**Servo motor with gearbox and shaft coupling**

**Who needs it**
- We make drives and sell them through dealers to builders of packaging and assembly machines.
- They need a compact axis that comes as one unit, with a motor that a dealer can exchange.

**Performance**
- Output: 2.9 Nm continuous at 810 rpm; 11.6 Nm peak at lower speed.
- Lost motion at the output: at most 15 arcmin.
- Bare output shaft, loaded across its middle: 3200 N for 20,000 hours at 100 rpm, or 1700 N at 810 rpm.
- Loads are balanced; the axis need not hold without power.

**Must fit**
- Machine: bore 70 H7, four M6 on an 85 mm circle. A side opening reaches the coupling.
- Driven spindle: bore 23 H7, its end 63 mm in front of the mounting face. The coupling takes up small alignment errors.
- With the coupling off, the shaft takes pinions and pulleys: 22 k6 by 36 mm.
- Motor joint: pilot 60 mm, four M5 on a 75 mm circle, shaft 11 k6 by 23 mm. Some dealers' motors have longer shafts.
- Our inverter: three phases, 225 V, 1.3 A continuous, 5.4 A peak; two-pole resolver and winding temperature inputs; M23 plugs.

**Size and mass**
- At most 350 mm long with coupling.
- At most 50 mm from the output axis sideways and downward, 85 mm upward.
- Cables leave toward the machine, as a guard closes the rear.
- At most 5.5 kg.

**Environment**
- Air to 40 °C, on a metal machine frame, without forced cooling.
- IP54; winding temperature to IEC 60034-1.

**Volume and cost**
- 2,000 a year.
- Works cost about €700, dealer price about €1,500.

**Design reasoning**

**What the axis must carry**

The output delivers 2.9 Nm × 84.8 rad/s = 246 W. Two loads size the rest: the 11.6 Nm peak at the output, and 3200 N across the middle of the bare shaft.

**1. Keep motor and output on one axis**

A parallel gear pair is simpler, but offsets the motor. At 5:1, a 90 mm wheel is about the largest that fits within 50 mm to each side. Its 18 mm pinion puts a 62 mm motor 54 mm above the output, right at the 85 mm limit, and one mesh carries 11.6 / 0.045 = 258 N at peak. A planetary stage shares the load: 11.6 / 5 / 0.97 = 2.39 Nm at the sun, over three planets at 7.2 mm radius, is 111 N a mesh.

**2. Gear 5:1 in one stage**

The ring has 72 teeth of module 0.8, the planets 27 and the sun 18.
- At 10:1 the same ring would need an 8-tooth sun, badly undercut.
- At 3:1 the planets would have 18 teeth and a 12.4 mm root, leaving 0.7 mm of rim over their 11.01 mm needle bore. The motor would also need a longer stack.
- At 5:1 the rim is 4.3 mm and the motor turns at 4050 rpm.

**3. Spend the lost motion where it saves money**

Honed flanks would give about 3 arcmin. The brief allows 15, so the flanks stay as hobbed and hardened. Each mesh has 0.05 mm of backlash and the needles 0.01 mm of play: (0.05 + 0.01) / 18 = 0.0033 rad, or 11.5 arcmin. The teeth are straight, so they make no thrust.

Sun and planets are case-hardened 16MnCr5; the planets' bores are also raceways. The ring is a separate piece of 42CrMo4. Cut in the housing it would be a blind gear, as the bore narrows behind it; alone, it is broached right through. It is pressed in 0.06 mm tight against a reaction of 11.6 − 2.4 = 9.2 Nm. Its end stands out 4.5 mm and centres the input housing.

**4. Give the output shaft a wide bearing stance**

Two 32005 taper bearings stand back to back, with load centres 32 mm apart. The load acts 32 mm in front of the first, which therefore carries 3200 × 64 / 32 = 6400 N. With its 27 kN rating, (27 / 6.4)^(10/3) million turns is about 20,000 hours at 100 rpm.

A ground spacer sets the preload, so the nut can simply be drawn solid. The nut's hardened rim is also the seal's land. The shaft is weakest at its 22.6 mm thread relief: 3200 N × 25.3 mm gives 71 MPa in bending, before the notch effect. Even tripled by it, 213 MPa stays under the steel's fatigue strength of about 450 MPa. Carrier and shaft are one 42CrMo4 forging, which saves turning a 55 mm bar down to 22 mm.

**5. Let the motor come off**

Building the motor into the gearbox would save length, but no dealer could exchange it. A slit hub and clamp ring grip the plain 11 mm shaft instead. I estimate that they hold 11 Nm against 2.4.

- The clamp screw is reached through a plugged hole under the adapter plate. This hub takes shafts up to 36 mm long. Two plugged holes in the neck would reach the clamp of another hub for longer ones.
- The hub's 6003 bearing floats 0.2 mm each way, so only the motor's front bearing locates the shaft.
- The plate's recess is 60.15 mm, so the motor centres on its clamped shaft before it is screwed down.

**6. Get the torque from the given current**

Direct winding through narrow slot openings is slow. Here the stator is a star of twelve teeth. Wound bobbins slide on from outside, and a yoke closes the ring. Bridges 0.5 mm thick hold the teeth together and cost some flux.

The stack is 40 mm long. Eight poles of N42SH magnets lie in two rows, turned by 7.5°, half the 15° cogging period. I estimate 0.80 Nm in the air gap at 1.3 A and 2.65 Nm at 5.4 A. Less 0.16 Nm of drag and 3 % in the meshes, that is 3.1 and 12.1 Nm at the output.

Each coil has 2.2 Ω, and four make a phase. Copper loss when hot is 3 × 1.3² × 8.8 × 1.43 = 64 W. Epoxy potting carries it to the aluminium housing. I expect the winding to settle near 130 °C, a rise of 90 K against the 110 K that IEC 60034-1 allows class F in a motor this small.

**7. Couple without play in 63 mm**

A rigid sleeve would load the spindle with every alignment error, and a plain jaw coupling adds play. A stainless bellows, rated 15 Nm, flexes with the errors and has no play.

Its rear hub clamps the 22 mm shaft. Its front stub expands in the spindle's bore by a cone of 12° a side: 7 kN of screw force and friction of 0.1 hold about 25 Nm. The screw's head lies inside the bellows, so a recess in the output shaft clears it and leaves 2.1 mm of axial room.

**8. Choose processes for 2,000 a year**

- **Gear housing:** 42CrMo4, turned and milled, with the bearing and ring seats ground in one holding.
- **Input housing, neck and plate:** aluminium, turned from bar or tube. Round shapes need no die.
- **Front shield, rear housing and lid:** A380 die castings. Bosses and hollows would be slow to mill; they get 0.6 to 3° of draft, and machining is left to the fits, joint faces and holes of the first two.
- **Motor housing:** sawn from a 6063 extrusion whose recessed corners clear the motor screws.
- **Laminations:** stamped from varnished strip and baked into stacks.
- **Bobbins:** moulded in PPS-GF40 round their terminals.

**9. Bring the cables forward**

Two angled M23 receptacles stand on the rear housing with their mouths toward the machine. Power and earth use one; the resolver and winding sensor use the other. A ring-shaped board joins the coils. All leads between motor and receptacles run inside. There is no brake.

**Bought parts**

Bearings, seals, O-rings, circlips, screws, bellows, magnets, resolver, temperature sensor and receptacles.

**Assembly**

1. Press cups and ring into the gear housing. Fit the planets and the rear cone to the carrier and set it in from the motor side. Add spacer, front cone, O-ring, nut and seal from the front.
2. Put hub, sun and bearing in the input housing, then its seal from the motor side. Screw it on, and add clamp ring, neck and plate.
3. Fit bobbins to the star, press on the yoke, solder the board, shrink on the housing and pot.
4. Add rear housing, rotor with front shield, resolver, receptacles and lid.
5. With the gearbox upright, lower the motor in. Tighten the clamp, then the four motor screws with a ball-end driver.
6. Clamp on the coupling for delivery; it comes off again for installation.

**Installation and service**

The coupling goes into the spindle first, because its cone screw is reached through the open hub. The gearbox follows, and the hub is clamped through the machine's side opening. To exchange a motor, pull the key plug, slacken the clamp and remove four screws.

**Check against the brief**

- **Torque and speed:** to be tested. 3.1 and 12.1 Nm are estimates, only 7 and 4 % above target. If they fall short, the stack must grow. The bellows is the tightest joint, at 15 Nm against 11.6.
- **Lost motion:** to be tested; 11.5 arcmin at nominal sizes. Tolerances may add 0.018 mm before it reaches 15; add them up before release. This is the price of unhoned gears.
- **Shaft load:** to be tested. The calculated life just reaches 20,000 hours, before preload; 1700 N at 810 rpm gives the same life. Work out the life with preload; if it is too short, fit bearings of a higher rating.
- **No holding without power:** met; there is no brake.
- **Machine, output shaft and 23 mm motor shaft:** met, with a 70 g6 pilot and four 6.6 mm holes on 85 mm; 22 k6 by 36 mm; and a 60 mm motor pilot, four M5 on 75 mm and 11 k6 by 23 mm.
- **Longer motor shafts:** met up to 36 mm, missed with this hub beyond. A bore for the 23 mm shaft alone would stop 25.4 mm from the motor's joint face, and changing hubs means opening the gearbox. This one is therefore bored 11 mm deeper, to 36.4 mm, which leaves 2.4 mm of steel before the sun's bore. The dealers' longest shaft is not yet known; ask for it before release.
- **Spindle fit:** met; the 23 mm stub enters 71 − 63 = 8 mm.
- **Alignment errors:** to be tested. Ask how large they are, and compare the bellows' permitted offsets.
- **Inverter:** two-pole resolver and M23 plugs met; current is tested with the torque. Ask whether its temperature input reads a KTY83-110.
- **Length:** met, 309 mm of 350.
- **Reach from the axis:** met, 42.5 mm of 50 sideways and downward, 74.5 mm of 85 upward.
- **Cable direction:** met; both mouths face forward.
- **Mass:** to be weighed; estimated at 4.8 kg of 5.5.
- **Winding temperature in 40 °C air:** to be tested.
- **IP54:** to be tested. The neck's joints are metal to metal without O-rings, and the motor has no shaft seal. Those joints, and the one between plate and motor, need sealant or O-rings before release.
- **Cost:** not costed. Unhoned flanks, a broached ring, bar-turned adapters and bobbin winding serve it. Get quotes for 2,000 a year to set against the €700.

design.py (build123d, millimetres) builds the pieces and their assembly, and ends with product, the parts list, where each made piece names the folder of its shop programs. Its other words: bodies: what moves as one, the first standing still; joins: how the copies of a body hold; joints: a tree, each at 0 in the pose drawn; couples: gears, screws, belts and cables; cables: drawn only; order: each copy with the way it comes from, and how far; show: about six seconds of the product at work; stands: false if it is held, hung or bolted down; mounted: what a wall, door or bench holds; planet: wheels on a carrier; in_place: wound, tied or threaded where it sits; yearly: how many are made in a year; spec: the ratings, loads, sizes and flows of such a product; drives: what moves each axis; tools: tool points with their payload. Part 1 of 2:

FILE: design.py
"""Servo gearmotor: 62 mm synchronous motor with resolver, 5:1 planetary gearbox and bellows coupling.

Pieces on the main axis are built along their own z, which points from the coupling to the motor's lid; their y is up.
A turned outline is a list of (diameter, z) or (diameter, z, chamfer); a groove is (diameter, from z, to z).
"""

import math

from build123d import *


# ---------------------------------------------------------------- fits and stations
slip = 0.02  # play of a ground, reamed or slit fit
play = 0.04  # play of a turned spigot
tight = 0.03  # interference of a press fit
snug = 0.02  # interference under a taper bearing's cone or round a dowel
light = 0.01  # interference at a ball bearing's ring: k5 on a shaft, N7 in a bore
body_d = 85
axis_height = body_d / 2
gear_len, input_len, neck_len, plate_len = 46, 24, 21, 15
shield_len, frame_len, rear_len, lid_len = 6, 67, 54.2, 4
gasket_t, gasket_gap = 1, 0.8  # flat gaskets, free and squeezed down to a metal stop
input_x = gear_len  # stations count from the gearbox's mounting face
neck_x = input_x + input_len
plate_x = neck_x + neck_len
motor_x = plate_x + plate_len
frame_x = motor_x + shield_len
rear_x = frame_x + frame_len
lid_x = rear_x + rear_len + gasket_gap
clearance = {3: 3.4, 4: 4.5, 5: 5.5, 6: 6.6}
tap_drill = {3: 2.5, 4: 3.3, 5: 4.2}
cap_head = {3: (5.5, 2.5), 4: (7, 3), 5: (8.5, 4)}  # diameter, key
dowel_d, dowel_len, dowel_depth, dowel_free = 3, 8, 4.5, 3.2  # the spigots centre, and the dowels only clock
cord, cord_groove, cord_depth = 1.5, 2, 1.2  # O-rings, squeezed by a fifth


def polar(r, angle):
    return (r * math.cos(math.radians(angle)), r * math.sin(math.radians(angle)))


def circle_of(count, r, start=0):
    return [polar(r, start + 360 * k / count) for k in range(count)]


def four(x, y):
    return [(x, y), (-x, y), (-x, -y), (x, -y)]


def cord_seat(d, z):
    """The O-ring groove of a spigot of diameter d whose root is at z."""
    return (d - 2 * cord_depth, z + 1.4, z + 1.4 + cord_groove)


# ---------------------------------------------------------------- gearing, 5:1, in 15 g of synthetic grease
module, pressure_angle = 0.8, 20
sun_teeth, planet_teeth, ring_teeth, planets = 18, 27, 72, 3
# Each mesh has 0.05 of backlash, which bears 0.07 of run-out and centre error. With the needles' play the output has 12 arcmin.
thinning = 0.025  # off each tooth: the flanks stay as hobbed and hardened, where honed ones would give 3 arcmin
ratio = 1 + ring_teeth / sun_teeth
orbit = module * (sun_teeth + planet_teeth) / 2
ring_tip_d = module * (ring_teeth - 2)
planet_w, pin_d, needle_d, needle_play = 10, 8, 1.5, 0.01  # needle cage K8x11x10
planet_bore = pin_d + 2 * needle_d + needle_play  # 11 G6, the needles' outer raceway
thrust_d, thrust_bore, thrust_t = 15, 8.2, 0.5
cheek_z, window_len, carrier_end = 36, planet_w + 1.2, 52
window_w, window_r, window_floor = 27.8, 4.2, 4
planet_z = cheek_z + (window_len - planet_w) / 2
pin_z = 32
planet_outside = [(module * (planet_teeth + 2), 0, 0.3), (module * (planet_teeth + 2), planet_w, 0.3)]
planet_inside = [(planet_bore, 0, 0.3), (planet_bore, planet_w, 0.3)]
pin_outside = [(pin_d, 0, 0.5), (pin_d, carrier_end - pin_z, 0.3)]
sun_w, sun_shank_d, sun_shank_len = 12, 9, 14
sun_x = planet_z - (sun_w - planet_w) / 2
sun_outside = [(module * (sun_teeth + 2), 0, 0.3), (module * (sun_teeth + 2), sun_w, 0.3), (sun_shank_d + tight, sun_w), (sun_shank_d + tight, sun_w + sun_shank_len, 0.5)]
ring_d, ring_x, spigot_len = 64, cheek_z - 1, 4.5  # the ring gear stands out of its housing and centres the input housing
ring_tight, ring_closure = 0.06, 0.01  # its press fit, as tight as H6/r6, narrows each tooth space, which is broached so much wider
ring_len = gear_len + spigot_len - ring_x
ring_outside = [(ring_d, 0, 0.5), (ring_d, ring_len, 0.4)]
ring_inside = [(ring_tip_d, 0, 0.3), (ring_tip_d, ring_len, 0.3)]

# ---------------------------------------------------------------- gear housing
nose_d, nose_z, pilot_d, pilot_z = 65, -18, 70, -5  # pilot 70 g6
flange_side, flange_d, flange_t, flange_pcd = 82, 98, 7, 85  # four M6 on PCD 85
waist_d, waist_end, waist_blend = 81, 25, 3
scallop_floor, scallop_w, scallop_end, scallop_r = 35, 52, 29, 10  # open at both sides: hexagon bolts M6x16, or nuts on studs, with washers and a ring spanner
taper_bore, taper_d, taper_w, cup_w = 25, 47, 15, 11.5  # 32005 X
rib_d, rib_z = 42, (6, 15)  # the bearings' load centres lie 32 apart
carrier_room_d, gear_cord_d = 57, 68.2
input_pcd, input_thread = 75, 10
input_dowel = polar(input_pcd / 2, 45)
gear_outside = [(nose_d, nose_z, 0.8), (nose_d, pilot_z), (pilot_d - slip, pilot_z, 0.5), (pilot_d - slip, 0), (flange_d, 0, 0.4), (flange_d, flange_t, 0.4), (waist_d, flange_t),
                (body_d, waist_end), (body_d, gear_len, 0.3)]
cup_seat_d, cone_seat_d, ring_seat_d, seat_z = taper_d - tight, taper_bore + snug, ring_d - ring_tight, rib_z[1] + taper_w
gear_inside = [(cup_seat_d, nose_z, 0.6), (cup_seat_d, rib_z[0]), (rib_d, rib_z[0]), (rib_d, rib_z[1]), (cup_seat_d, rib_z[1]), (cup_seat_d, seat_z, 0.6), (carrier_room_d, seat_z),
               (carrier_room_d, ring_x), (ring_seat_d, ring_x), (ring_seat_d, gear_len - cord_depth, 0.3), (gear_cord_d, gear_len - cord_depth), (gear_cord_d, gear_len)]

# ---------------------------------------------------------------- carrier, spacer and nut
shaft_d, shaft_len, shaft_z = 22, 36, -19.5  # output shaft 22 k6 x 36
shaft_tip, shaft_recess_d, shaft_recess = shaft_z - shaft_len, 12, 5  # the recess clears the head of the cone's screw
nut_thread, nut_pitch, nut_d, nut_len, nut_pilot = 24, 1, 35, 10, 5.5
nut_z = rib_z[0] - taper_w - nut_len
nut_holes, nut_hole_d, nut_hole_depth = circle_of(4, 15), 2.5, 4  # for a pin spanner
carrier_d, sun_room_d, centre_d = 55, 17, 3
thread_relief = (taper_bore - 2 * cord_depth, -14.2, -14.2 + cord_groove)  # it holds the O-ring that seals the nut's bore
carrier_outside = [(shaft_d, shaft_tip, 0.8), (shaft_d, shaft_z), (nut_thread, shaft_z, 0.6), (nut_thread, thread_relief[2]), (cone_seat_d, thread_relief[2], 0.3), (cone_seat_d, seat_z), (32, seat_z),
                   (32, seat_z + 1), (carrier_d, seat_z + 1, 0.5), (carrier_d, carrier_end, 0.5)]
carrier_inside = [(shaft_recess_d, shaft_tip), (shaft_recess_d, shaft_tip + shaft_recess), (centre_d, shaft_tip + shaft_recess), (0, shaft_tip + shaft_recess + 2.6),
                  (0, cheek_z - 1.5), (sun_room_d, cheek_z - 1.5), (sun_room_d, carrier_end, 0.5)]
spacer_d, spacer_bore, spacer_len = 31, 25.2, rib_z[1] - rib_z[0]
spacer_outside = [(spacer_d, 0, 0.3), (spacer_d, spacer_len, 0.3)]
spacer_inside = [(spacer_bore, 0, 0.4), (spacer_bore, spacer_len, 0.4)]
nut_bore = cone_seat_d + slip
nut_outside = [(nut_d, 0, 0.6), (nut_d, nut_len, 0.5)]
nut_inside = [(nut_thread, 0), (nut_thread, nut_len - nut_pilot), (nut_bore, nut_len - nut_pilot), (nut_bore, nut_len, 0.5)]
seal_w = 7

# ---------------------------------------------------------------- input housing, neck and adapter plate
neck_d, neck_bore, neck_clock = 64, 42, 10
input_flange_t = 8
input_bearing, input_seal = (17, 35, 10), (17, 28)  # 6003 C3
input_bearing_z, input_float = 11, 0.2  # its outer ring slides this far each way, so that only the motor's bearing locates the shaft
input_end, input_recess, input_room = input_len + 6, spigot_len + 0.5, carrier_end + 1 - input_x
input_shoulder, input_seal_z, input_rib_d = input_bearing_z + input_bearing[2] + input_float, input_end - seal_w, 24
input_outside = [(body_d, 0, 0.3), (body_d, input_flange_t, 0.8), (neck_d, input_flange_t), (neck_d, input_len, 0.3), (neck_bore - play, input_len), (neck_bore - play, input_end, 0.5)]
input_inside = [(ring_d + slip, 0, 0.3), (ring_d + slip, input_recess), (carrier_room_d, input_recess), (carrier_room_d, input_room), (input_bearing[1] + light, input_room, 0.4),
                (input_bearing[1] + light, input_shoulder), (30.5, input_shoulder), (30.5, input_seal_z - 1), (input_rib_d, input_seal_z - 1), (input_rib_d, input_seal_z),
                (input_seal[1], input_seal_z), (input_seal[1], input_end, 0.5)]
input_clip = (37, input_bearing_z - input_float - 1.6, input_bearing_z - input_float)  # DIN 472 35
neck_screw_r, neck_dowel_r, neck_thread = 25, 26.5, 8.5
neck_screws, neck_dowel = circle_of(4, neck_screw_r, 45 + neck_clock), polar(neck_dowel_r, 90 + neck_clock)
neck_flat, neck_flat_z = 29, 3
access_d, access_z, access_spot_d, access_spot, access_turn = 13, 11, 16, 30.8, 5  # the neck's holes would reach the clamp of another hub, for motor shafts over 36 long
access_angles = [access_turn, access_turn + 180]
plug_d, plug_head, plug_len = 14.6, 4, 5
neck_outside = [(neck_d, 0, 0.3), (neck_d, neck_len, 0.3)]
neck_inside = [(neck_bore, 0, 0.5), (neck_bore, neck_len, 0.5)]
plate_side, plate_d, plate_bore, plate_spigot = 69, 85, 37, 2
motor_pilot_d, motor_pilot_len, motor_pcd = 60, 2.5, 75  # IEC flange FF75: pilot 60 j6, four M5 on PCD 75
plate_recess_z, plate_seat_z, plate_seat_d = plate_len - 3, 7.5, 8
plate_recess_d = motor_pilot_d + 0.15  # more than both spigots can stray: the motor centres on its clamped shaft before its four screws are tightened
key_hole_d, key_hole_z, key_plug_d, key_plug_head = 8, 6, 10, 1.5  # under the plate, in line with the clamp screw
plate_outside = [(neck_bore - play, -plate_spigot, 0.4), (neck_bore - play, 0), (plate_d, 0, 0.5), (plate_d, plate_len, 0.5)]
plate_inside = [(plate_bore, -plate_spigot, 0.3), (plate_bore, plate_recess_z, 0.3), (plate_recess_d, plate_recess_z), (plate_recess_d, plate_len, 0.5)]

# ---------------------------------------------------------------- input hub and clamp ring
motor_shaft_d, motor_shaft_len = 11, 23  # 11 k6 x 23
hub_x, hub_len, hub_nose_d, hub_collar_d, hub_neck_d, hub_tube_d = sun_x + sun_w, 55, 15, 21, 16.2, 15
hub_bearing_z, hub_land_end = input_x + input_bearing_z - hub_x, input_x + input_end + 1 - hub_x
hub_collar_z, hub_seat_d = hub_bearing_z + input_bearing[2], input_bearing[0] + light
hub_land_z = hub_collar_z + 1.6
clamp_w, clamp_d, clamp_offset, clamp_seat, clamp_seat_d, clamp_pin_len = 10, 32, 10.5, 5.5, 7.5, 10
balance_d, balance_holes = 3.7, [polar(12, a) for a in (150, 210, 240)]  # they balance the ring's slit and counterbore
clamp_x = plate_x + key_hole_z  # the middle of the ring, 14 from the motor shaft's tip
hub_shoulder_z = clamp_x - clamp_w / 2 - hub_x
slit_w, hub_slit_z, hub_bore_z, sun_bore_z = 1, 33, 22, sun_shank_len + 2  # the bore takes motor shafts up to 36 long, and 2.4 of steel remain before the sun's
hub_outside = [(hub_nose_d, 0, 0.6), (hub_nose_d, hub_bearing_z - 2.6), (hub_seat_d, hub_bearing_z - 2.6, 0.4), (hub_seat_d, hub_collar_z), (hub_collar_d, hub_collar_z, 0.3),
               (hub_collar_d, hub_land_z, 0.3), (input_seal[0], hub_land_z), (input_seal[0], hub_land_end), (hub_neck_d, hub_land_end + 1.5), (hub_neck_d, hub_shoulder_z),
               (hub_tube_d - slip, hub_shoulder_z), (hub_tube_d - slip, hub_len, 0.5)]
hub_inside = [(sun_shank_d, 0, 0.4), (sun_shank_d, sun_bore_z), (0, sun_bore_z + 1.6), (0, hub_bore_z - 2), (motor_shaft_d + slip, hub_bore_z), (motor_shaft_d + slip, hub_len, 0.5)]
hub_clip = (16.2, hub_bearing_z - 1.1, hub_bearing_z)  # DIN 471 17
clamp_outside = [(clamp_d, 0, 0.4), (clamp_d, clamp_w, 0.4)]
clamp_inside = [(hub_tube_d, 0, 0.3), (hub_tube_d, clamp_w, 0.3)]

# ---------------------------------------------------------------- coupling
coupling_turn, stub_turn = 66, 43
coupling_d, coupling_w, coupling_offset, coupling_seat, coupling_seat_d, coupling_slit = 52, 13, 17.5, 4, 9.5, 0.6
bellows_d, bellows_bore, bellows_t, folds, fold_pitch, cuff = 40, 28, 0.2, 8, 3.5, 0.8
bellows_len = folds * fold_pitch + 2 * cuff
bellows_x = shaft_z - coupling_w - bellows_len
cuff_seat_d, cuff_seat = bellows_bore - slip, 2.5  # each cuff is laser welded to a closed ring
sleeve_d, sleeve_slits, sleeve_slit_z = 25, 4, 0.5 - coupling_w
sleeve_relief = (24, -coupling_w, 3 - coupling_w)  # the sleeve's jaws bend here
sleeve_outside = [(cuff_seat_d, -coupling_w - cuff_seat, 0.4), (cuff_seat_d, -coupling_w), (sleeve_d - slip, -coupling_w), (sleeve_d - slip, 0, 0.3)]
sleeve_inside = [(shaft_d + slip, -coupling_w - cuff_seat, 0.3), (shaft_d + slip, 0, 0.3)]  # bore 22 H7
coupling_outside = [(coupling_d, -coupling_w, 0.4), (coupling_d, 0, 0.4)]
coupling_inside = [(sleeve_d, -coupling_w, 0.3), (sleeve_d, 0, 0.3)]
stub_x, stub_d, vent_d, vent_z = -71, 23, 2, 5  # for a bore of 23 H7
stub_jaws, stub_slit, stub_floor, stub_len, stub_back_d = 6, 0.4, 8.4, 13.4, 25
stub_free = bellows_x - stub_x
cone_d, cone_small_d, cone_taper, cone_z = 20, 18.7, 3, 0.5  # 12 degrees a side, which doesn't lock itself
cone_boss_d, cone_len = 12, 6.5
stub_relief = (21.4, cone_z + cone_taper, stub_floor)  # the jaws bend here
stub_outside = [(stub_d, 0, 0.5), (stub_d, stub_free), (cuff_seat_d, stub_free), (cuff_seat_d, stub_free + cuff_seat, 0.4), (stub_back_d, stub_free + cuff_seat), (stub_back_d, stub_len, 0.4)]
stub_inside = [(cone_d + 1, 0), (cone_d, cone_z), (cone_small_d, cone_z + cone_taper), (cone_small_d, stub_floor), (clearance[5], stub_floor), (clearance[5], stub_len)]
cone_outside = [(cone_d, 0), (cone_small_d, cone_taper), (cone_boss_d, cone_taper), (cone_boss_d, cone_len, 0.4)]
cone_inside = [(5, 0), (5, cone_len)]

# ---------------------------------------------------------------- motor housings
frame_side, frame_corner_d = 62, 82
frame_corner = [(31, 12), (27.5, 19.5), (24.5, 20.5), (20.5, 24.5), (19.5, 27.5), (16, 31)]  # one recessed corner of the extrusion
stator_d, stator_bore, lamination_t, laminations = 54, 29, 0.5, 80
stack_len, stack_x = lamination_t * laminations, 124
front_bore, motor_spigot = 52, 5
front_ports, rear_ports, port_thread = four(17.3, 24.5), four(24.5, 17.3), 9
frame_inside = [(front_bore, 0, 0.6), (front_bore, stack_x - frame_x), (stator_d, stack_x - frame_x), (stator_d, frame_len, 0.6)]
front_bearing, rear_bearing = (12, 28, 8), (8, 22, 7)  # 6001 C3 and 608 C3
shield_corner_d, shield_draft = 84, 1.5
shield_bearing_z, shield_end, shield_lip_d, shield_seat_z, shield_seat_d = 2, 12.8, 23.5, 3.2, 6
shield_dish, shield_pocket = (52, -0.5), (35, 46, 3)  # diameters and floors of the cored hollows
shield_outside = [(motor_pilot_d, -motor_pilot_len, 0.4), (motor_pilot_d, 0), (front_bore - play, shield_len), (front_bore - play, shield_len + motor_spigot, 0.5)]
shield_inside = [(shield_lip_d, shield_dish[1]), (shield_lip_d, shield_bearing_z), (front_bearing[1] - light, shield_bearing_z), (front_bearing[1] - light, shield_end, 0.4)]
shield_clip = (29.4, shield_bearing_z + front_bearing[2], shield_bearing_z + front_bearing[2] + 1.3)  # DIN 472 28
shield_cord = cord_seat(front_bore, shield_len)
rear_draft, core_draft, boss_draft, cast_r = 0.6, 1, 3, 0.5
rear_room, rear_room_r, rear_web = 57, 2, 4
flute_y, flute_w, flute_depth = 13.5, 3, 0.8
pad_w, pad_y, pad_z = 52, 34, 19
rear_spigot_bore, rear_boss_d, rear_boss_z, rear_floor, rear_web_bore = 49, 29, -6.5, 2, 16.5
wave_gap = 0.8
rear_cord = (stator_d - 2 * cord_depth, -1.4 - cord_groove, -1.4)
rear_seat = [(rear_bearing[1] + slip, rear_boss_z, 0.4), (rear_bearing[1] + slip, rear_floor), (rear_web_bore, rear_floor), (rear_web_bore, rear_web)]
resolver_d, resolver_len, resolver_rim, resolver_z = 36.8, 16, 8.2, 6  # size 15
resolver_bore, resolver_rotor_d, resolver_cap_len = 6, 20, 12
lug_d, lug_z, lugs = 8, resolver_z + 8, circle_of(3, 21.7, 30)
resolver_seat = [(resolver_d + play, resolver_z), (resolver_d + play, lug_z - 0.3), (resolver_d + play + 0.6, lug_z)]
earth_at, earth_d, earth_z = (-22, -2), 6.5, 9
sealing_washer_t, serrated_t, lug_t = 0.5, 0.4, 0.6
lead_r, lead_angles, sensor_angle, lead_hole = 21.8, (60, 90, 120), 0, 3.4
lead_holes = [polar(lead_r, a) for a in (*lead_angles, sensor_angle)]
lid_screws, lid_boss_d, lid_thread = four(25.5, 25.5), 7, 9
lid_t, lid_relief_d, lid_hollow, lid_draft, gasket_bore = 2, 10, 52, 3, 55
lid_foot_d, gasket_hole = 6.4, 6.6  # the lid's feet reach through the gasket
socket_y, socket_z, socket_hole, socket_side, socket_pitch, socket_t, socket_r = 13, 33.5, 15, 25, 19.8, 3.8, 2.5
socket_recess_d, socket_gasket = 22, (21.2, 16)  # the gasket lies in a recess, and the flange's bare rim on the bare pad
socket_screws = four(socket_pitch / 2, socket_pitch / 2)
socket_thread, socket_drill, roof_rib = 5, 5.8, (12, 1.5)  # blind threads, the inner ones over a rib

# ---------------------------------------------------------------- stator: wound bobbins go on a star of teeth, and the yoke is pressed over it
slots, stator_turn = 12, 15
tooth_w, tooth_end, shoe_r, shoe_w, bridge_r, bridge_angle = 3.8, 25.2, 15.7, 5.4, 15, 13
yoke_d, yoke_flat = stator_d + 0.09, 24.2
bobbin_r, bobbin_len, bobbin_wall, bobbin_play = 15.9, 8.1, 0.8, 0.1
bobbin_inner_w, bobbin_outer_w, bobbin_high, bobbin_draft = 8.2, 12.1, stack_len + 8.6, 0.6
coil_build, wire_d = (1.1, 3.1), 0.315  # at the inner and the outer flange, which stand over it; 100 turns laid in order, 2.2 ohms
terminal_r, terminal_y, terminal_d, terminal_len, terminal_depth = 24.5, 2.5, 1, 5.4, 2.6
terminal_boss, board_rest_w, wrap_len = (2.6, 7.6), 2, 1
paper_t, paper_over, paper_laps = 0.13, 2.5, (2.9, 3.6)  # a separator stands out of the stack, and laps behind the inner and the outer flange to this far from the tooth's middle
board_z = bobbin_high / 2 + 1.3
board_d, board_bore, board_t, terminal_hole, lead_pad_hole, sensor_hole = 52.6, 25, 1, 1.2, 1.2, 2.8
stack_mid = stack_x + stack_len / 2
sensor_d, sensor_len, sensor_sleeve_d, sensor_sleeve_len = 1.6, 3, 2.4, 7
sensor_wall = (sensor_sleeve_d - sensor_d) / 2
sensor_z = stack_len / 2 + paper_over + 0.3
potting_front, potting_cover, phase_lead_d = bobbin_high / 2 + 0.3, 1, 1.5  # the epoxy covers the coil ends and the board, and grips the leads

# ---------------------------------------------------------------- rotor
poles, skew, core_d, core_bore = 8, 7.5, 22, 14
core_tight = 0.04  # the core's press fit, as tight as H7/s6
magnet_t, magnet_edge, magnet_arc, magnet_crest, bond, wrap_t = 2.7, 1.4, 41, 24, 0.05, 0.25
core_z = stack_x - motor_x
rear_bearing_z = rear_x + rear_floor - wave_gap - rear_bearing[2] - motor_x
resolver_seat_z = rear_x + resolver_z - motor_x
rotor_thread, rotor_end = 5, 104
front_seat_d, rear_seat_d, rotor_collar_d = front_bearing[0] + light, rear_bearing[0] + light / 2, 16
rotor_outside = [(motor_shaft_d, -motor_shaft_len, 0.5), (motor_shaft_d, 0), (front_seat_d, 0, 0.2), (front_seat_d, shield_clip[1]), (rotor_collar_d, shield_clip[1], 0.3), (rotor_collar_d, core_z, 0.3),
                 (core_bore + core_tight, core_z), (core_bore + core_tight, core_z + stack_len + 1, 0.5), (11, core_z + stack_len + 1), (11, rear_bearing_z, 0.3), (rear_seat_d, rear_bearing_z),
                 (rear_seat_d, resolver_seat_z, 0.3), (resolver_bore - slip, resolver_seat_z), (resolver_bore - slip, resolver_seat_z + resolver_len - 1, 0.3),
                 (rotor_thread, resolver_seat_z + resolver_len - 1), (rotor_thread, rotor_end, 0.5)]
rotor_clip = (11.5, shield_bearing_z - 1.1, shield_bearing_z)  # DIN 471 12
rotor_relief = (3.8, resolver_seat_z + resolver_len - 1, resolver_seat_z + resolver_len + 0.6)
centre_thread = 10  # M4 centre hole
core_outside = [(core_d, 0, 0.3), (core_d, stack_len, 0.3)]
core_inside = [(core_bore, 0, 0.5), (core_bore, stack_len, 0.5)]

# ---------------------------------------------------------------- connectors, M23 x 1
elbow_d, elbow_bore, collar_d, collar_h, mouth_d, mouth_bore, mouth_len = 25, 19, 22, 8, 23, 19, 18
mouth_guide_d, mouth_guide, mouth_flat = 21.8, 3, 10.9  # three flats break the thread, for a quick-locking plug
swivel_d, swivel_len, swivel_groove, set_screw_z, set_screw_len = elbow_bore - 0.05, 5.5, 18, collar_h + 2.5, 4
cap_drop = 10.5  # the elbow's back comes off down to this far under the mouth's axis
earth_spring_t, earth_spring_w, earth_spring_len = 0.3, 1.2, 2
insert_len, insert_depth, mouth_key = 10, 13, (1.6, 1.6, 11)
mouth_outside = [(mouth_guide_d, 0, 0.4), (mouth_guide_d, mouth_guide), (mouth_d, mouth_guide, 0.4), (mouth_d, mouth_len - 4), (mouth_d - 1.2, mouth_len - 4), (mouth_d - 1.2, mouth_len - 3),
                 (mouth_d + 0.4, mouth_len - 3), (mouth_d + 0.4, mouth_len)]  # its M23 x 1 thread stands at the major diameter
mouth_inside = [(mouth_bore, 0, 0.3), (mouth_bore, mouth_len)]
power_high, power_reach, power_swivel, power_clip = 24, 44, 11, 4
signal_high, signal_reach, signal_swivel, signal_clip = 28, 38, -6, 0.8
power_pins, power_pin_d = [(0, 0), *circle_of(5, 5.8, 90)], 2
signal_pins, signal_pin_d = [*circle_of(9, 6.3, 90), *circle_of(3, 2.5, 90)], 1
pin_front, pin_back = 11, 2

# ---------------------------------------------------------------- labels, left blank
film_t, label_r, type_plate_t = 0.2, 1, 0.3
motor_label, adapter_label, warning_side, warning_z = (30, 66), (48, 13.5), 22, 34
type_plate_len, type_plate_arc, type_plate_x, type_plate_r = 27.5, 47, waist_end, 2.5


# ================================================================ sketches
def outlines(outside, inside=None):
    """The outer and the inner line of a turned piece as (diameter, z), with their chamfers cut."""
    inside = inside or [(0, outside[0][1]), (0, outside[-1][1])]
    ring = [*outside, *inside[::-1]]
    cut = []
    for k, (d, z, *size) in enumerate(ring):
        ends = [(d, z)]
        if size:
            ways = [Vector((other[0] - d) / 2, other[1] - z).normalized() * size[0] for other in (ring[k - 1], ring[(k + 1) % len(ring)])]
            ends = [(d + 2 * way.X, z + way.Y) for way in ways]
        cut.append(ends)
    return [p for ends in cut[:len(outside)] for p in ends], [p for ends in cut[len(outside):] for p in ends][::-1]


def half_section(outside, inside=None):
    outer, inner = outlines(outside, inside)
    with BuildSketch(Plane.XZ) as half:
        Polygon(*[(d / 2, z) for d, z in [*outer, *inner[::-1]]], align=None)
    return half.sketch


def band(d, other_d, z0, z1):
    """The half section of a plain ring."""
    return half_section([(max(d, other_d), z0), (max(d, other_d), z1)], [(min(d, other_d), z0), (min(d, other_d), z1)])


def groove(seat, from_d):
    return band(seat[0], from_d, *seat[1:])


def drilled(d, full, top, way, thread=0, thread_depth=0):
    """The half section of a blind hole from z = top that runs along way (1 or -1), with its drill point and thread."""
    line = [(thread, 0), (thread, thread_depth), (d, thread_depth)] if thread else [(d, 0)]
    line += [(d, full), (0, full + d / 2 * math.tan(math.radians(20))), (0, 0)]
    with BuildSketch(Plane.XZ) as half:
        Polygon(*[(a / 2, top + way * b) for a, b in line], align=None)
    return half.sketch


def tapped_hole(size, depth, top, way, full=0):
    with BuildPart() as hole:
        revolve(drilled(tap_drill[size], full or depth + size / 2, top, way, size, depth), Axis.Z)
    return hole.part


def dowel_hole(top, way, d=dowel_d - snug):
    with BuildPart() as hole:
        revolve(drilled(d, dowel_depth + 0.6, top, way), Axis.Z)
    return hole.part


def cropped_square(side, corner_d, z=0):
    with BuildSketch(Plane.XY.offset(z)) as face:
        Rectangle(side, side)
        Circle(corner_d / 2, mode=Mode.INTERSECT)
    return face.sketch


def flanks(teeth, inner, outer, thinner):
    """For each tooth, the points of its rising and its falling involute flank. The first tooth lies on x."""
    pitch_r = module * teeth / 2
    base_r = pitch_r * math.cos(math.radians(pressure_angle))
    involute = lambda r: math.tan(math.acos(base_r / r)) - math.acos(base_r / r)
    half = lambda r: math.degrees((math.pi * module / 2 - thinner) / (2 * pitch_r) + involute(pitch_r) - involute(max(r, base_r)))
    first = max(inner, base_r)
    radii = [inner] * (inner < base_r) + [first + (outer - first) * (k / 6) ** 1.3 for k in range(7)]
    return [([polar(r, 360 * k / teeth - half(r)) for r in radii], [polar(r, 360 * k / teeth + half(r)) for r in radii[::-1]]) for k in range(teeth)]


def toothed(teeth, z=0):
    with BuildSketch(Plane.XY.offset(z)) as face:
        with BuildLine():
            for k, (up, down) in enumerate(teeth):
                for flank in (up[-7:], down[:7]):
                    Spline(*flank)
                Line(up[-1], down[0])
                Polyline(*down[6:], *teeth[(k + 1) % len(teeth)][0][:-6])
        make_face()
    return face.sketch


def spur(teeth):
    return toothed(flanks(teeth, module * (teeth / 2 - 1.25), module * (teeth / 2 + 1.05), thinning))


ring_spaces = flanks(ring_teeth, ring_tip_d / 2 - 0.1, module * (ring_teeth / 2 + 1.25), -thinning - ring_closure)


# ================================================================ gearbox
def gear_section():
    with BuildSketch(Plane.XZ) as half:
        outer, inner = outlines(gear_outside, gear_inside)
        Polygon(*[(d / 2, z) for d, z in [*outer, *inner[::-1]]], align=None)
        fillet(half.vertices().sort_by_distance((waist_d / 2, flange_t, 0))[0], waist_blend)
    return half.sketch


def make_gear_housing():
    with BuildPart() as housing:
        revolve(gear_section(), Axis.Z)
        with BuildSketch():  # the flange's four sides
            Circle(flange_d)
            Rectangle(flange_side, flange_side, mode=Mode.SUBTRACT)
        extrude(amount=flange_t + waist_blend, mode=Mode.SUBTRACT)
        for angle in range(45, 360, 90):  # room for the mounting bolts' heads
            with BuildSketch(Plane.YZ.rotated((0, 0, angle)).offset(scallop_floor)) as scallop:
                with Locations((0, flange_t)):
                    Rectangle(scallop_w, scallop_end - flange_t, align=(Align.CENTER, Align.MIN))
                fillet(scallop.vertices().group_by(Axis.Y)[-1], scallop_r)
            extrude(amount=flange_d / 2 - scallop_floor, mode=Mode.SUBTRACT)
        with BuildSketch():
            with PolarLocations(flange_pcd / 2, 4, 45):
                Circle(clearance[6] / 2)
        extrude(amount=flange_t, mode=Mode.SUBTRACT)
        with Locations(*circle_of(4, input_pcd / 2)):
            add(tapped_hole(5, input_thread, gear_len, -1), mode=Mode.SUBTRACT)
        with Locations(input_dowel):
            add(dowel_hole(gear_len, -1), mode=Mode.SUBTRACT)
    return housing.part


def make_ring_gear():
    """Its press fit carries the reaction torque."""
    with BuildPart() as ring:
        revolve(half_section(ring_outside, ring_inside), Axis.Z)
        extrude(toothed(ring_spaces), amount=ring_len, dir=(0, 0, 1), mode=Mode.SUBTRACT)
    return ring.part


def make_carrier():
    with BuildPart() as carrier:
        revolve(half_section(carrier_outside, carrier_inside), Axis.Z)
        revolve(groove(thread_relief, nut_thread + 0.1), Axis.Z, mode=Mode.SUBTRACT)
        for k in range(planets):
            with BuildSketch(Plane.YZ.rotated((0, 0, 360 * k / planets)).offset(window_floor)):
                with Locations((0, cheek_z + window_len / 2)):
                    RectangleRounded(window_w, window_len, window_r)
            extrude(amount=carrier_d / 2, mode=Mode.SUBTRACT)
        with BuildSketch(Plane.XY.offset(seat_z)):
            with PolarLocations(orbit, planets):
                Circle((pin_d - tight) / 2)
        extrude(amount=carrier_end, mode=Mode.SUBTRACT)
    return carrier.part


def make_bearing_spacer():
    """Ground to measure between the cones: it sets their preload."""
    with BuildPart() as spacer:
        revolve(half_section(spacer_outside, spacer_inside), Axis.Z)
    return spacer.part


def make_preload_nut():
    """Drawn solid against cones and spacer with 40 Nm and thread locker. It centres on the journal, and its hardened rim is the land of the output seal."""
    with BuildPart() as nut:
        revolve(half_section(nut_outside, nut_inside), Axis.Z)
        with BuildPart(mode=Mode.PRIVATE) as hole:
            revolve(drilled(nut_hole_d, nut_hole_depth, 0, 1), Axis.Z)
        with Locations(*nut_holes):
            add(hole.part, mode=Mode.SUBTRACT)
    return nut.part


def make_planet():
    with BuildPart() as planet:
        revolve(half_section(planet_outside, planet_inside), Axis.Z)
        extrude(spur(planet_teeth), amount=planet_w, dir=(0, 0, 1), mode=Mode.INTERSECT)
    return planet.part


def make_planet_pin():
    with BuildPart() as pin:
        revolve(half_section(pin_outside), Axis.Z)
    return pin.part


def make_thrust_washer():
    with BuildPart() as washer:
        with BuildSketch():
            Circle(thrust_d / 2)
            Circle(thrust_bore / 2, mode=Mode.SUBTRACT)
        extrude(amount=thrust_t)
    return washer.part


def make_sun():
    with BuildPart() as sun:
        extrude(spur(sun_teeth), amount=sun_w, dir=(0, 0, 1))
        with BuildSketch(Plane.XY.offset(sun_w)):
            Circle(sun_shank_d / 2 + 1)
        extrude(amount=sun_shank_len)
        revolve(half_section(sun_outside), Axis.Z, mode=Mode.INTERSECT)
    return sun.part


def make_input_hub():
    """The sun's bore is ground to H6 after hardening, in one holding with the bearing seat."""
    with BuildPart() as hub:
        revolve(half_section(hub_outside, hub_inside), Axis.Z)
        revolve(groove(hub_clip, input_bearing[0] + 1), Axis.Z, mode=Mode.SUBTRACT)
        with Locations((0, 0, hub_slit_z)):
            Box(clamp_d, slit_w, hub_len, align=(Align.CENTER, Align.CENTER, Align.MIN), mode=Mode.SUBTRACT)
        with BuildSketch(Plane.YZ):  # for the clamp ring's pin
            with Locations((0, clamp_x - hub_x)):
                Circle(dowel_free / 2)
        extrude(amount=-hub_tube_d, mode=Mode.SUBTRACT)
    return hub.part


def clamp_screw_hole(size, seat, seat_d, reach):
    """Across a slit at y = 0: counterbore and clearance on the +y side, thread on the other."""
    with BuildPart() as hole:
        with BuildSketch():
            Polygon((0, -reach), (size / 2, -reach), (size / 2, 0), (clearance[size] / 2, 0), (clearance[size] / 2, seat), (seat_d / 2, seat), (seat_d / 2, reach), (0, reach), align=None)
        revolve(axis=Axis.Y)
    return hole.part


def make_clamp_ring():
    with BuildPart() as ring:
        revolve(half_section(clamp_outside, clamp_inside), Axis.Z)
        Box(clamp_d, slit_w, 3 * clamp_w, align=(Align.MIN, Align.CENTER, Align.CENTER), mode=Mode.SUBTRACT)
        with Locations((clamp_offset, 0, clamp_w / 2)):
            add(clamp_screw_hole(4, clamp_seat, clamp_seat_d, clamp_d), mode=Mode.SUBTRACT)
        with BuildSketch(Plane.YZ):  # a pin keeps the slack ring in its place on the hub
            with Locations((0, clamp_w / 2)):
                Circle((dowel_d - snug) / 2)
        extrude(amount=-clamp_d, mode=Mode.SUBTRACT)
        with Locations(*balance_holes):
            Hole(balance_d / 2)
    return ring.part


def make_input_housing():
    with BuildPart() as housing:
        revolve(half_section(input_outside, input_inside), Axis.Z)
        revolve(groove(input_clip, input_bearing[1] - 1), Axis.Z, mode=Mode.SUBTRACT)
        with BuildSketch():
            with PolarLocations(input_pcd / 2, 4):
                Circle(clearance[5] / 2)
        extrude(amount=input_flange_t, mode=Mode.SUBTRACT)
        with Locations(*neck_screws):
            add(tapped_hole(4, neck_thread, input_len, -1), mode=Mode.SUBTRACT)
        with Locations(input_dowel):
            add(dowel_hole(0, 1, dowel_free), mode=Mode.SUBTRACT)
        with Locations(neck_dowel):
            add(dowel_hole(input_len, -1), mode=Mode.SUBTRACT)
    return housing.part


def make_neck():
    with BuildPart() as neck:
        revolve(half_section(neck_outside, neck_inside), Axis.Z)
        with BuildSketch(Plane.XY.offset(neck_flat_z)):
            Circle(neck_d)
            Rectangle(2 * neck_flat, 2 * neck_flat, rotation=45, mode=Mode.SUBTRACT)
        extrude(amount=neck_len, mode=Mode.SUBTRACT)
        with BuildSketch():
            with PolarLocations(neck_screw_r, 4, 45):
                Circle(clearance[4] / 2)
        extrude(amount=neck_len, mode=Mode.SUBTRACT)
        with Locations(*[Plane((*polar(access_spot, a), access_z), z_dir=polar(1, a)) for a in access_angles]):
            Cylinder(access_d / 2, access_spot, mode=Mode.SUBTRACT)
            Cylinder(access_spot_d / 2, plug_head, align=(Align.CENTER, Align.CENTER, Align.MIN), mode=Mode.SUBTRACT)
        with Locations((0, neck_dowel_r)):
            add(dowel_hole(0, 1, dowel_free), mode=Mode.SUBTRACT)
            add(dowel_hole(neck_len, -1), mode=Mode.SUBTRACT)
    return neck.part


def make_adapter_plate():
    with BuildPart() as plate:
        revolve(half_section(plate_outside, plate_inside), Axis.Z)
        Box(plate_side, plate_side, 3 * plate_len, mode=Mode.INTERSECT)
        with Locations(*[(x, y, plate_recess_z) for x, y in neck_screws]):
            CounterBoreHole(clearance[4] / 2, plate_seat_d / 2, plate_recess_z - plate_seat_z)
        with PolarLocations(motor_pcd / 2, 4, 45):
            Hole(5 / 2)
        with Locations(neck_dowel):
            add(dowel_hole(0, 1, dowel_free), mode=Mode.SUBTRACT)
        with BuildSketch(Plane.XZ):
            with Locations((clamp_offset, key_hole_z)):
                Circle(key_hole_d / 2)
        extrude(amount=plate_side, mode=Mode.SUBTRACT)
    return plate.part


# ================================================================ coupling
def make_clamp_hub():
    with BuildPart() as hub:
        revolve(half_section(coupling_outside, coupling_inside), Axis.Z)
        Box(coupling_d, coupling_slit, 3 * coupling_w, align=(Align.MIN, Align.CENTER, Align.CENTER), mode=Mode.SUBTRACT)
        with Locations((coupling_offset, 0, -coupling_w / 2)):
            add(clamp_screw_hole(5, coupling_seat, coupling_seat_d, coupling_d), mode=Mode.SUBTRACT)
    return hub.part


def make_hub_sleeve():
    """The clamp hub squeezes its four jaws on the shaft; the bellows is welded to its closed end."""
    with BuildPart() as hub_sleeve:
        revolve(half_section(sleeve_outside, sleeve_inside), Axis.Z)
        revolve(groove(sleeve_relief, sleeve_d), Axis.Z, mode=Mode.SUBTRACT)
        with BuildSketch():
            with PolarLocations(sleeve_d / 2, sleeve_slits):
                Rectangle(sleeve_d / 2, coupling_slit)
        extrude(amount=sleeve_slit_z, mode=Mode.SUBTRACT)
    return hub_sleeve.part


def make_stub():
    """An expanding mandrel. Its screw is reached through the hub's bore before the gearbox goes on: 7 kN on the cone hold 25 Nm, and a push on the slack screw frees it."""
    with BuildPart() as stub:
        revolve(half_section(stub_outside, stub_inside), Axis.Z)
        revolve(groove(stub_relief, cone_small_d - 1), Axis.Z, mode=Mode.SUBTRACT)
        with BuildSketch():
            with PolarLocations(stub_d / 2, stub_jaws):
                Rectangle(stub_d / 2, stub_slit)
        extrude(amount=stub_floor, mode=Mode.SUBTRACT)
        with BuildSketch(Plane.YZ.rotated((0, 0, 180 / stub_jaws))):
            with Locations((0, vent_z)):
                Circle(vent_d / 2)
        extrude(amount=stub_d, mode=Mode.SUBTRACT)
    return stub.part


def make_cone():
    with BuildPart() as cone:
        revolve(half_section(cone_outside, cone_inside), Axis.Z)
    return cone.part


def make_bellows():
    bend = fold_pitch / 4
    root, crest = bellows_bore / 2 + bellows_t / 2, bellows_d / 2 - bellows_t / 2
    with BuildPart() as bellows:
        with BuildSketch(Plane.XZ):
            with BuildLine():
                for side in (bellows_t / 2, -bellows_t / 2):  # the outer and the inner skin
                    Line((root + side, 0), (root + side, cuff))
                    for k in range(folds):
                        z = cuff + k * fold_pitch
                        CenterArc((root + bend, z), bend - side, 90, 90)
                        Line((root + bend, z + bend - side), (crest - bend, z + bend - side))
                        CenterArc((crest - bend, z + 2 * bend), bend + side, -90, 180)
                        Line((crest - bend, z + 3 * bend + side), (root + bend, z + 3 * bend + side))
                        CenterArc((root + bend, z + fold_pitch), bend - side, 180, 90)
                    Line((root + side, bellows_len - cuff), (root + side, bellows_len))
                for z in (0, bellows_len):
                    Line((root - bellows_t / 2, z), (root + bellows_t / 2, z))
            make_face()
        revolve(axis=Axis.Z)
    return bellows.part


# ================================================================ motor housings
def lean(length, angle):
    return length * math.tan(math.radians(angle))


def cored_ring(inner_d, outer_d, mouth, floor):
    """The half section of a cast hollow, with draft and a rounded floor; with no inner_d it is a dish."""
    draft = 2 * lean(abs(mouth - floor), boss_draft)
    with BuildSketch(Plane.XZ) as half:
        Polygon((inner_d / 2, mouth), (outer_d / 2, mouth), ((outer_d - draft) / 2, floor), ((inner_d + draft) / 2 if inner_d else 0, floor), align=None)
        fillet([v for v in half.vertices() if abs(v.Y - floor) < 0.01 and v.X > 0], 1)
    return half.sketch


def shield_casting(stock=0):
    """The front shield's body, with stock on the faces that are turned."""
    with BuildPart() as shield:
        top, end = shield_len + stock, shield_len + motor_spigot + stock
        grow = 2 * lean(stock, shield_draft)
        extrude(cropped_square(frame_side + grow, shield_corner_d + grow, top), amount=-(top + stock), taper=shield_draft)
        if stock:
            revolve(half_section([(motor_pilot_d + stock, -motor_pilot_len - stock), (motor_pilot_d + 2 * stock, 0), (front_bore + 2.5 * stock, top), (front_bore + stock, end)]), Axis.Z)
        else:
            revolve(half_section(shield_outside), Axis.Z)
        revolve(cored_ring(0, shield_dish[0], -motor_pilot_len - 1, shield_dish[1]), Axis.Z, mode=Mode.SUBTRACT)
        revolve(band(0, shield_pocket[1] - 2, shield_len, shield_end + stock), Axis.Z)
        revolve(cored_ring(shield_pocket[0], shield_pocket[1], shield_end + 1, shield_pocket[2]), Axis.Z, mode=Mode.SUBTRACT)
    return shield.part


def make_front_shield():
    with BuildPart() as shield:
        add(shield_casting())
        revolve(half_section(outlines(shield_outside, [*shield_inside, (shield_pocket[0], shield_end)])[1][:-1]), Axis.Z, mode=Mode.SUBTRACT)
        revolve(groove(shield_clip, front_bearing[1] - 1), Axis.Z, mode=Mode.SUBTRACT)
        revolve(groove(shield_cord, front_bore + 1), Axis.Z, mode=Mode.SUBTRACT)
        with PolarLocations(motor_pcd / 2, 4, 45):
            Hole(clearance[5] / 2)
        with Locations(*[Plane((x, y, -motor_pilot_len), z_dir=(0, 0, -1)) for x, y in front_ports]):
            CounterBoreHole(clearance[3] / 2, shield_seat_d / 2, shield_seat_z + motor_pilot_len)
    return shield.part


frame_outline = [(sx * x, sy * y) for sx, sy in four(1, 1) for x, y in frame_corner[::sx * sy]]


def make_motor_housing():
    with BuildPart() as housing:
        with BuildSketch():
            Polygon(*frame_outline, align=None)
        extrude(amount=frame_len)
        revolve(half_section(outlines([(frame_side, 0), (frame_side, frame_len)], frame_inside)[1]), Axis.Z, mode=Mode.SUBTRACT)
        with Locations(*front_ports):
            add(tapped_hole(3, port_thread, 0, 1), mode=Mode.SUBTRACT)
        with Locations(*rear_ports):
            add(tapped_hole(3, port_thread, frame_len, -1), mode=Mode.SUBTRACT)
    return housing.part


def rear_outline(z):
    """The rear housing's outside at z: it is widest at the lid."""
    less = lean(rear_len - z, rear_draft)
    with BuildSketch(Plane.XY.offset(z)) as face:
        Rectangle(frame_side - 2 * less, frame_side - 2 * less)
        Circle(frame_corner_d / 2 - less, mode=Mode.INTERSECT)
        with Locations(*four(frame_side / 2 - less, flute_y)):
            Polygon((flute_depth + less / 4, 0), (0, flute_w / 2 + less), (-flute_depth - less / 4, 0), (0, -flute_w / 2 - less), align=None, mode=Mode.SUBTRACT)
    return face.sketch


def rear_hollow(z):
    """The rear housing's room at z, with the lid screws' bosses in its corners and a rib under its roof."""
    less = lean(rear_len - z, core_draft)
    with BuildSketch(Plane.XY.offset(z)) as face:
        Rectangle(rear_room - 2 * less, rear_room - 2 * less)
        with Locations(*four(lid_screws[0][0] + lid_boss_d / 2, lid_screws[0][1] + lid_boss_d / 2)):
            RectangleRounded(2 * (lid_boss_d + less), 2 * (lid_boss_d + less), lid_boss_d / 2 + less, mode=Mode.SUBTRACT)
        with Locations((0, rear_room / 2 - less)):
            w, h = roof_rib
            Polygon((-w / 2, -h), (w / 2, -h), (w / 2 + 4 * h, h), (-w / 2 - 4 * h, h), align=None, mode=Mode.SUBTRACT)
        fillet([v for v in face.vertices() if max(abs(v.X), abs(v.Y)) > rear_room / 2 - less - 0.01], rear_room_r - less)
    return face.sketch


def rear_casting(stock=0):
    """The rear housing's body, with stock on the faces that are machined."""
    end = rear_len + stock
    with BuildPart() as housing:
        loft([rear_outline(-stock), rear_outline(end)], ruled=True)
        with BuildSketch(Plane.XY.offset(end)):  # the connectors' pad
            with Locations((0, frame_side / 2)):
                Rectangle(pad_w, 2 * (pad_y - frame_side / 2) + 2 * stock)
        with BuildSketch(Plane.XY.offset(pad_z)):
            with Locations((0, frame_side / 2)):
                Rectangle(pad_w - 2 * lean(end - pad_z, rear_draft), 2 * (pad_y - frame_side / 2) + stock)
        loft(ruled=True)
        loft([rear_hollow(rear_web), rear_hollow(end)], ruled=True, mode=Mode.SUBTRACT)
        if stock:
            revolve(half_section([(stator_d + stock, -motor_spigot - stock), (stator_d + 2.5 * stock, 0)]), Axis.Z)
        else:
            revolve(half_section([(stator_d - play, -motor_spigot, 0.5), (stator_d - play, 0)]), Axis.Z)
        revolve(band(0, rear_spigot_bore - 4, rear_boss_z - stock, 0), Axis.Z)
        revolve(cored_ring(rear_boss_d, rear_spigot_bore + 1, rear_boss_z - 1, 0), Axis.Z, mode=Mode.SUBTRACT)
        for places, d, top in ((lugs, lug_d, lug_z), ([earth_at], earth_d, earth_z)):
            with Locations(*[(x, y, rear_web) for x, y in places]):
                Cone(d / 2 + lean(top - rear_web, boss_draft), d / 2 - lean(stock * (top == lug_z), boss_draft), top - rear_web + stock * (top == lug_z), align=(Align.CENTER, Align.CENTER, Align.MIN))
        fillet(housing.edges().filter_by_position(Axis.Z, rear_web - 0.01, rear_web + 0.01).filter_by(Plane.XY), cast_r)
    return housing.part


def make_rear_housing():
    with BuildPart() as housing:
        add(rear_casting())
        revolve(half_section(outlines([(rear_boss_d, rear_boss_z), (rear_boss_d, rear_web)], rear_seat)[1]), Axis.Z, mode=Mode.SUBTRACT)
        revolve(groove(rear_cord, stator_d + 1), Axis.Z, mode=Mode.SUBTRACT)
        revolve(half_section(resolver_seat), Axis.Z, mode=Mode.SUBTRACT)
        with BuildSketch():
            with Locations(*rear_ports):
                Circle(clearance[3] / 2)
            with Locations(*lead_holes):
                Circle(lead_hole / 2)
        extrude(amount=rear_web, mode=Mode.SUBTRACT)
        with BuildSketch():
            with Locations(*lugs, earth_at):
                Circle(3 / 2)
        extrude(amount=lug_z, mode=Mode.SUBTRACT)
        with Locations(*lid_screws):
            add(tapped_hole(4, lid_thread, rear_len, -1), mode=Mode.SUBTRACT)
        with Locations(*[Plane((y, pad_y, socket_z), x_dir=(1, 0, 0), z_dir=(0, 1, 0)) for y in (socket_y, -socket_y)]):
            Cylinder(socket_hole / 2, 16, mode=Mode.SUBTRACT)
            with Locations(*socket_screws):
                add(tapped_hole(3, socket_thread, 0, -1, socket_drill), mode=Mode.SUBTRACT)
    return housing.part


def lid_outline():
    with BuildSketch() as face:
        Rectangle(frame_side, frame_side)
        Circle(frame_corner_d / 2, mode=Mode.INTERSECT)
        with Locations(*four(frame_side / 2, flute_y)):
            Polygon((flute_depth, 0), (0, flute_w / 2), (-flute_depth, 0), (0, -flute_w / 2), align=None, mode=Mode.SUBTRACT)
    return face.sketch


def make_lid():
    with BuildPart() as lid:
        extrude(lid_outline(), amount=lid_len, taper=lid_draft)
        with BuildSketch(Plane.XY.offset(lid_t)):  # the screws' heads lie in the corners
            with Locations(*four(lid_screws[0][0] + lid_relief_d / 2, lid_screws[0][1] + lid_relief_d / 2)):
                RectangleRounded(2 * lid_relief_d, 2 * lid_relief_d, lid_relief_d / 2)
        extrude(amount=lid_len, taper=-lid_draft, mode=Mode.SUBTRACT)
        revolve(cored_ring(0, lid_hollow, -1, lid_len - lid_t), Axis.Z, mode=Mode.SUBTRACT)
        with Locations(*lid_screws):
            Cone(clearance[4] / 2, clearance[4] / 2 + lean(lid_t, boss_draft), lid_t, align=(Align.CENTER, Align.CENTER, Align.MIN), mode=Mode.SUBTRACT)
        with BuildSketch():
            with Locations(*lid_screws):
                Circle(lid_foot_d / 2)
                Circle(clearance[4] / 2, mode=Mode.SUBTRACT)
        extrude(amount=-gasket_gap)
    return lid.part


def make_lid_gasket():
    with BuildPart() as gasket:
        with BuildSketch():
            add(lid_outline())
            Circle(gasket_bore / 2, mode=Mode.SUBTRACT)
            with Locations(*lid_screws):
                Circle(gasket_hole / 2, mode=Mode.SUBTRACT)
        extrude(amount=gasket_t)
    return gasket.part


def make_connector_gasket():
    with BuildPart() as gasket:
        with BuildSketch():
            Circle(socket_gasket[0] / 2)
            Circle(socket_gasket[1] / 2, mode=Mode.SUBTRACT)
        extrude(amount=gasket_t)
    return gasket.part


# ================================================================ stator
def turned_by(points, angle):
    return [tuple(Vector(x, y).rotate(Axis.Z, angle))[:2] for x, y in points]


def all_round(half):
    """A tooth's half outline, from the slot's middle to the tooth's, mirrored and repeated for each slot."""
    whole = [*[(x, -y) for x, y in half], *half[::-1]]
    return [p for k in range(slots) for p in turned_by(whole, 360 * k / slots)]


star_outline = all_round([polar(bridge_r, bridge_angle), (shoe_r, shoe_w / 2), (shoe_r, tooth_w / 2), (tooth_end, tooth_w / 2)])
yoke_outline = all_round([(yoke_flat, lean(yoke_flat, 180 / slots) - 0.5), (yoke_flat, tooth_w / 2), (tooth_end - tight, tooth_w / 2)])


def make_star_lamination():
    with BuildPart() as lamination:
        with BuildSketch():
            Polygon(*star_outline, align=None)
            Circle(stator_bore / 2, mode=Mode.SUBTRACT)
        extrude(amount=lamination_t)
    return lamination.part


def make_yoke_lamination():
    with BuildPart() as lamination:
        with BuildSketch():
            Circle(yoke_d / 2)
            Polygon(*yoke_outline, align=None, mode=Mode.SUBTRACT)
        extrude(amount=lamination_t)
    return lamination.part


window = (tooth_w + 2 * bobbin_play, stack_len + 2 * bobbin_play)
sleeve = (window[0] + 2 * bobbin_wall, window[1] + 2 * bobbin_wall)
terminals = [(terminal_r - bobbin_r, y) for y in (-terminal_y, terminal_y)]
terminal_z = bobbin_high / 2 - terminal_depth

def bobbin_body():
    """Along x from its inner flange, about the middle of the stack."""
    with BuildPart() as bobbin:
        with BuildSketch(Plane.YZ):
            RectangleRounded(*sleeve, bobbin_wall)
        extrude(amount=bobbin_len)
        for x, w in ((0, bobbin_inner_w), (bobbin_len - bobbin_wall, bobbin_outer_w)):
            with BuildSketch(Plane.YZ.offset(x)):
                RectangleRounded(w, bobbin_high, 3)
            extrude(amount=bobbin_wall)
        with BuildSketch(Plane.XY.offset(sleeve[1] / 2)):  # the terminals' boss
            with Locations((terminal_r - bobbin_r, 0)):
                Rectangle(*terminal_boss)
        extrude(amount=(bobbin_high - sleeve[1]) / 2)
        with Locations((terminal_r - bobbin_r, 0, board_z)):  # the board rests here
            Box(terminal_boss[0], board_rest_w, board_z - bobbin_high / 2, align=(Align.CENTER, Align.CENTER, Align.MAX))
    return bobbin.part


def make_bobbin():
    with BuildPart() as bobbin:
        add(bobbin_body())
        with BuildSketch(Plane.YZ):
            Rectangle(*window)
        extrude(amount=bobbin_len, taper=-bobbin_draft, mode=Mode.SUBTRACT)
        with Locations(*[(x, y, terminal_z) for x, y in terminals]):  # it is moulded round its two terminals
            add(make_terminal(), mode=Mode.SUBTRACT)
    return bobbin.part


def coil_body():
    with BuildPart() as coil:
        for x, build in zip((bobbin_wall, bobbin_len - bobbin_wall), coil_build):
            with BuildSketch(Plane.YZ.offset(x)):
                RectangleRounded(sleeve[0] + 2 * build, sleeve[1] + 2 * build, bobbin_wall + build)
        loft(ruled=True)
        for x, y in terminals:  # start and finish climb over the flange and are wrapped on the terminals
            with Locations((bobbin_len - bobbin_wall, y, bobbin_high / 2 + wire_d)):
                Box(wire_d, wire_d, 4 * wire_d, align=(Align.MAX, Align.CENTER, Align.MAX))
                Box(bobbin_wall, wire_d, wire_d, align=(Align.MIN, Align.CENTER, Align.MAX))
            with Locations((x, y, bobbin_high / 2)):
                Cylinder(terminal_d / 2 + wire_d, wrap_len, align=(Align.CENTER, Align.CENTER, Align.MIN))
    return coil.part


def make_coil():
    with BuildPart() as coil:
        add(coil_body())
        with BuildSketch(Plane.YZ):
            RectangleRounded(*sleeve, bobbin_wall)
        extrude(amount=bobbin_len, mode=Mode.SUBTRACT)
        with Locations(*[(x, y, bobbin_high / 2) for x, y in terminals]):
            Cylinder(terminal_d / 2, wrap_len, align=(Align.CENTER, Align.CENTER, Align.MIN), mode=Mode.SUBTRACT)
    return coil.part


def make_terminal():
    return make_turned([(terminal_d, 0, 0.15), (terminal_d, terminal_len, 0.3)])


def make_phase_separator():
    """Two channels of paper, back to back about the slot's middle, which lies on x. Their legs lap behind the bobbins' flanges."""
    inner, outer = bobbin_r, bobbin_r + bobbin_len
    edge = lambda r, layers: (r, lean(r, 180 / slots) - layers * paper_t)
    half = turned_by([edge(inner - paper_t, 1), (inner - paper_t, paper_laps[0]), (inner, paper_laps[0]), edge(inner, 1),
                      edge(outer, 1), (outer, paper_laps[1]), (outer + paper_t, paper_laps[1]), edge(outer + paper_t, 3)], -180 / slots)
    with BuildPart() as separator:
        with BuildSketch():
            Polygon(*half, *[(x, -y) for x, y in half[::-1]], align=None)
        extrude(amount=stack_len / 2 + paper_over, both=True)
    return separator.part


coil_angles = [stator_turn + 360 * k / slots for k in range(slots)]
slot_angles = [a - 180 / slots for a in coil_angles]
sensor_at = polar(lead_r, sensor_angle)


def make_potting(way):
    """Epoxy, cast under vacuum through the slots and round the coil ends, at the front (-1) or the rear (1) of the stack, where it also covers the board."""
    with BuildPart() as potting:
        revolve(band(stator_bore + 0.4, stator_d if way > 0 else front_bore, way * stack_len / 2, board_z if way > 0 else -potting_front), Axis.Z)
        if way > 0:
            revolve(band(board_bore, stator_d, board_z, board_z + board_t + potting_cover), Axis.Z)
            revolve(band(0, board_d, board_z, board_z + board_t), Axis.Z, mode=Mode.SUBTRACT)
            with BuildSketch(Plane.XY.offset(board_z)):
                with Locations(*lead_holes[:3]):
                    Circle(phase_lead_d / 2 + 0.1)
            extrude(amount=board_t + potting_cover, mode=Mode.SUBTRACT)
            with BuildSketch(Plane.XY.offset(board_z - 1)):
                with PolarLocations(bobbin_r, slots, stator_turn):
                    with Locations(*terminals):
                        Circle(terminal_d / 2)
            extrude(amount=terminal_z + terminal_len + 1 - board_z, mode=Mode.SUBTRACT)
            with Locations((*sensor_at, sensor_z)):
                Cylinder(sensor_sleeve_d / 2, sensor_sleeve_len, align=(Align.CENTER, Align.CENTER, Align.MIN), mode=Mode.SUBTRACT)
        with PolarLocations(bobbin_r, slots, stator_turn):
            add(coil_body() + bobbin_body(), mode=Mode.SUBTRACT)
        with PolarLocations(0, slots, slot_angles[0]):
            add(make_phase_separator(), mode=Mode.SUBTRACT)
    return potting.part


def make_connection_board():
    with BuildPart() as board:
        with BuildSketch():
            Circle(board_d / 2)
            Circle(board_bore / 2, mode=Mode.SUBTRACT)
            with PolarLocations(bobbin_r, slots, stator_turn):
                with Locations(*terminals):
                    Circle(terminal_hole / 2, mode=Mode.SUBTRACT)
            with Locations(*lead_holes[:3]):
                Circle(lead_pad_hole / 2, mode=Mode.SUBTRACT)
            with Locations(sensor_at):
                Circle(sensor_hole / 2, mode=Mode.SUBTRACT)
        extrude(amount=board_t)
    return board.part


# ================================================================ rotor
def make_motor_shaft():
    with BuildPart() as shaft:
        revolve(half_section(rotor_outside), Axis.Z)
        revolve(groove(rotor_clip, front_bearing[0] + 1), Axis.Z, mode=Mode.SUBTRACT)
        revolve(groove(rotor_relief, rotor_thread + 0.1), Axis.Z, mode=Mode.SUBTRACT)
        add(tapped_hole(4, centre_thread, -motor_shaft_len, 1), mode=Mode.SUBTRACT)
    return shaft.part


def make_rotor_core():
    with BuildPart() as core:
        revolve(half_section(core_outside, core_inside), Axis.Z)
    return core.part


def make_magnet():
    inner = core_d / 2 + bond
    with BuildPart() as magnet:
        with BuildSketch():
            with BuildLine():
                CenterArc((0, 0), inner, -magnet_arc / 2, magnet_arc)
                CenterArc((0, 0), inner + magnet_t, -magnet_crest / 2, magnet_crest)
                for way in (0.5, -0.5):
                    Polyline(polar(inner, way * magnet_arc), polar(inner + magnet_edge, way * magnet_arc), polar(inner + magnet_t, way * magnet_crest))
            make_face()
        extrude(amount=stack_len / 2, dir=(0, 0, 1))
    return magnet.part


# ================================================================ labels
def make_label(size):
    with BuildPart() as label:
        with BuildSketch():
            RectangleRounded(*size, label_r)
        extrude(amount=film_t)
    return label.part


def make_motor_label():
    return make_label(motor_label)


def make_adapter_label():
    return make_label(adapter_label)


def make_warning_label():
    with BuildPart() as label:
        with BuildSketch() as face:
            RegularPolygon(warning_side / math.sqrt(3), 3, rotation=90)
            fillet(face.vertices(), label_r)
        extrude(amount=film_t)
    return label.part


def make_type_plate():
    with BuildPart() as plate:
        revolve(band(body_d, body_d + 2 * type_plate_t, 0, type_plate_len), Axis.Z, type_plate_arc)
        fillet([e for e in plate.edges() if abs(e.length - type_plate_t) < 0.01], type_plate_r)
    return plate.part


# ================================================================ bought parts
def make_ring(bore, d, z0, z1):
    with BuildPart() as ring:
        revolve(band(bore, d, z0, z1), Axis.Z)
    return ring.part


def make_turned(outside, inside=None):
    with BuildPart() as piece:
        revolve(half_section(outside, inside), Axis.Z)
    return piece.part


def make_inner_ring(bore, d, w):
    land = bore + 0.32 * (d - bore)
    return make_turned([(land, 0), (land, w / 2 - 1.2), (land - 1, w / 2 - 0.5), (land - 1, w / 2 + 0.5), (land, w / 2 + 1.2), (land, w)], [(bore, 0, 0.3), (bore, w, 0.3)])


def make_outer_ring(bore, d, w):
    """With its shields, and its balls in the inner ring's track."""
    gap, land = bore + 0.32 * (d - bore) + 0.06, d - 0.32 * (d - bore)
    return make_turned([(d, 0, 0.3), (d, w, 0.3)], [(land, 0), (land, 0.3), (gap, 0.3), (gap, w / 2 - 1.2), (gap - 1, w / 2 - 0.5), (gap - 1, w / 2 + 0.5), (gap, w / 2 + 1.2), (gap, w - 0.3), (land, w - 0.3), (land, w)])


def make_taper_cone():
    """With its rollers and cage; the wide face is at z = 0."""
    return make_turned([(34, 0), (34, 1.5), (43.4, 1.5), (43.4, taper_w - cup_w), (37.4, taper_w - 0.5), (31, taper_w - 0.5), (31, taper_w)], [(taper_bore, 0, 0.6), (taper_bore, taper_w, 0.6)])


def make_taper_cup():
    return make_turned([(taper_d, taper_w - cup_w, 0.3), (taper_d, taper_w, 0.6)], [(43.5, taper_w - cup_w), (37.5, taper_w - 0.5), (37.5, taper_w)])
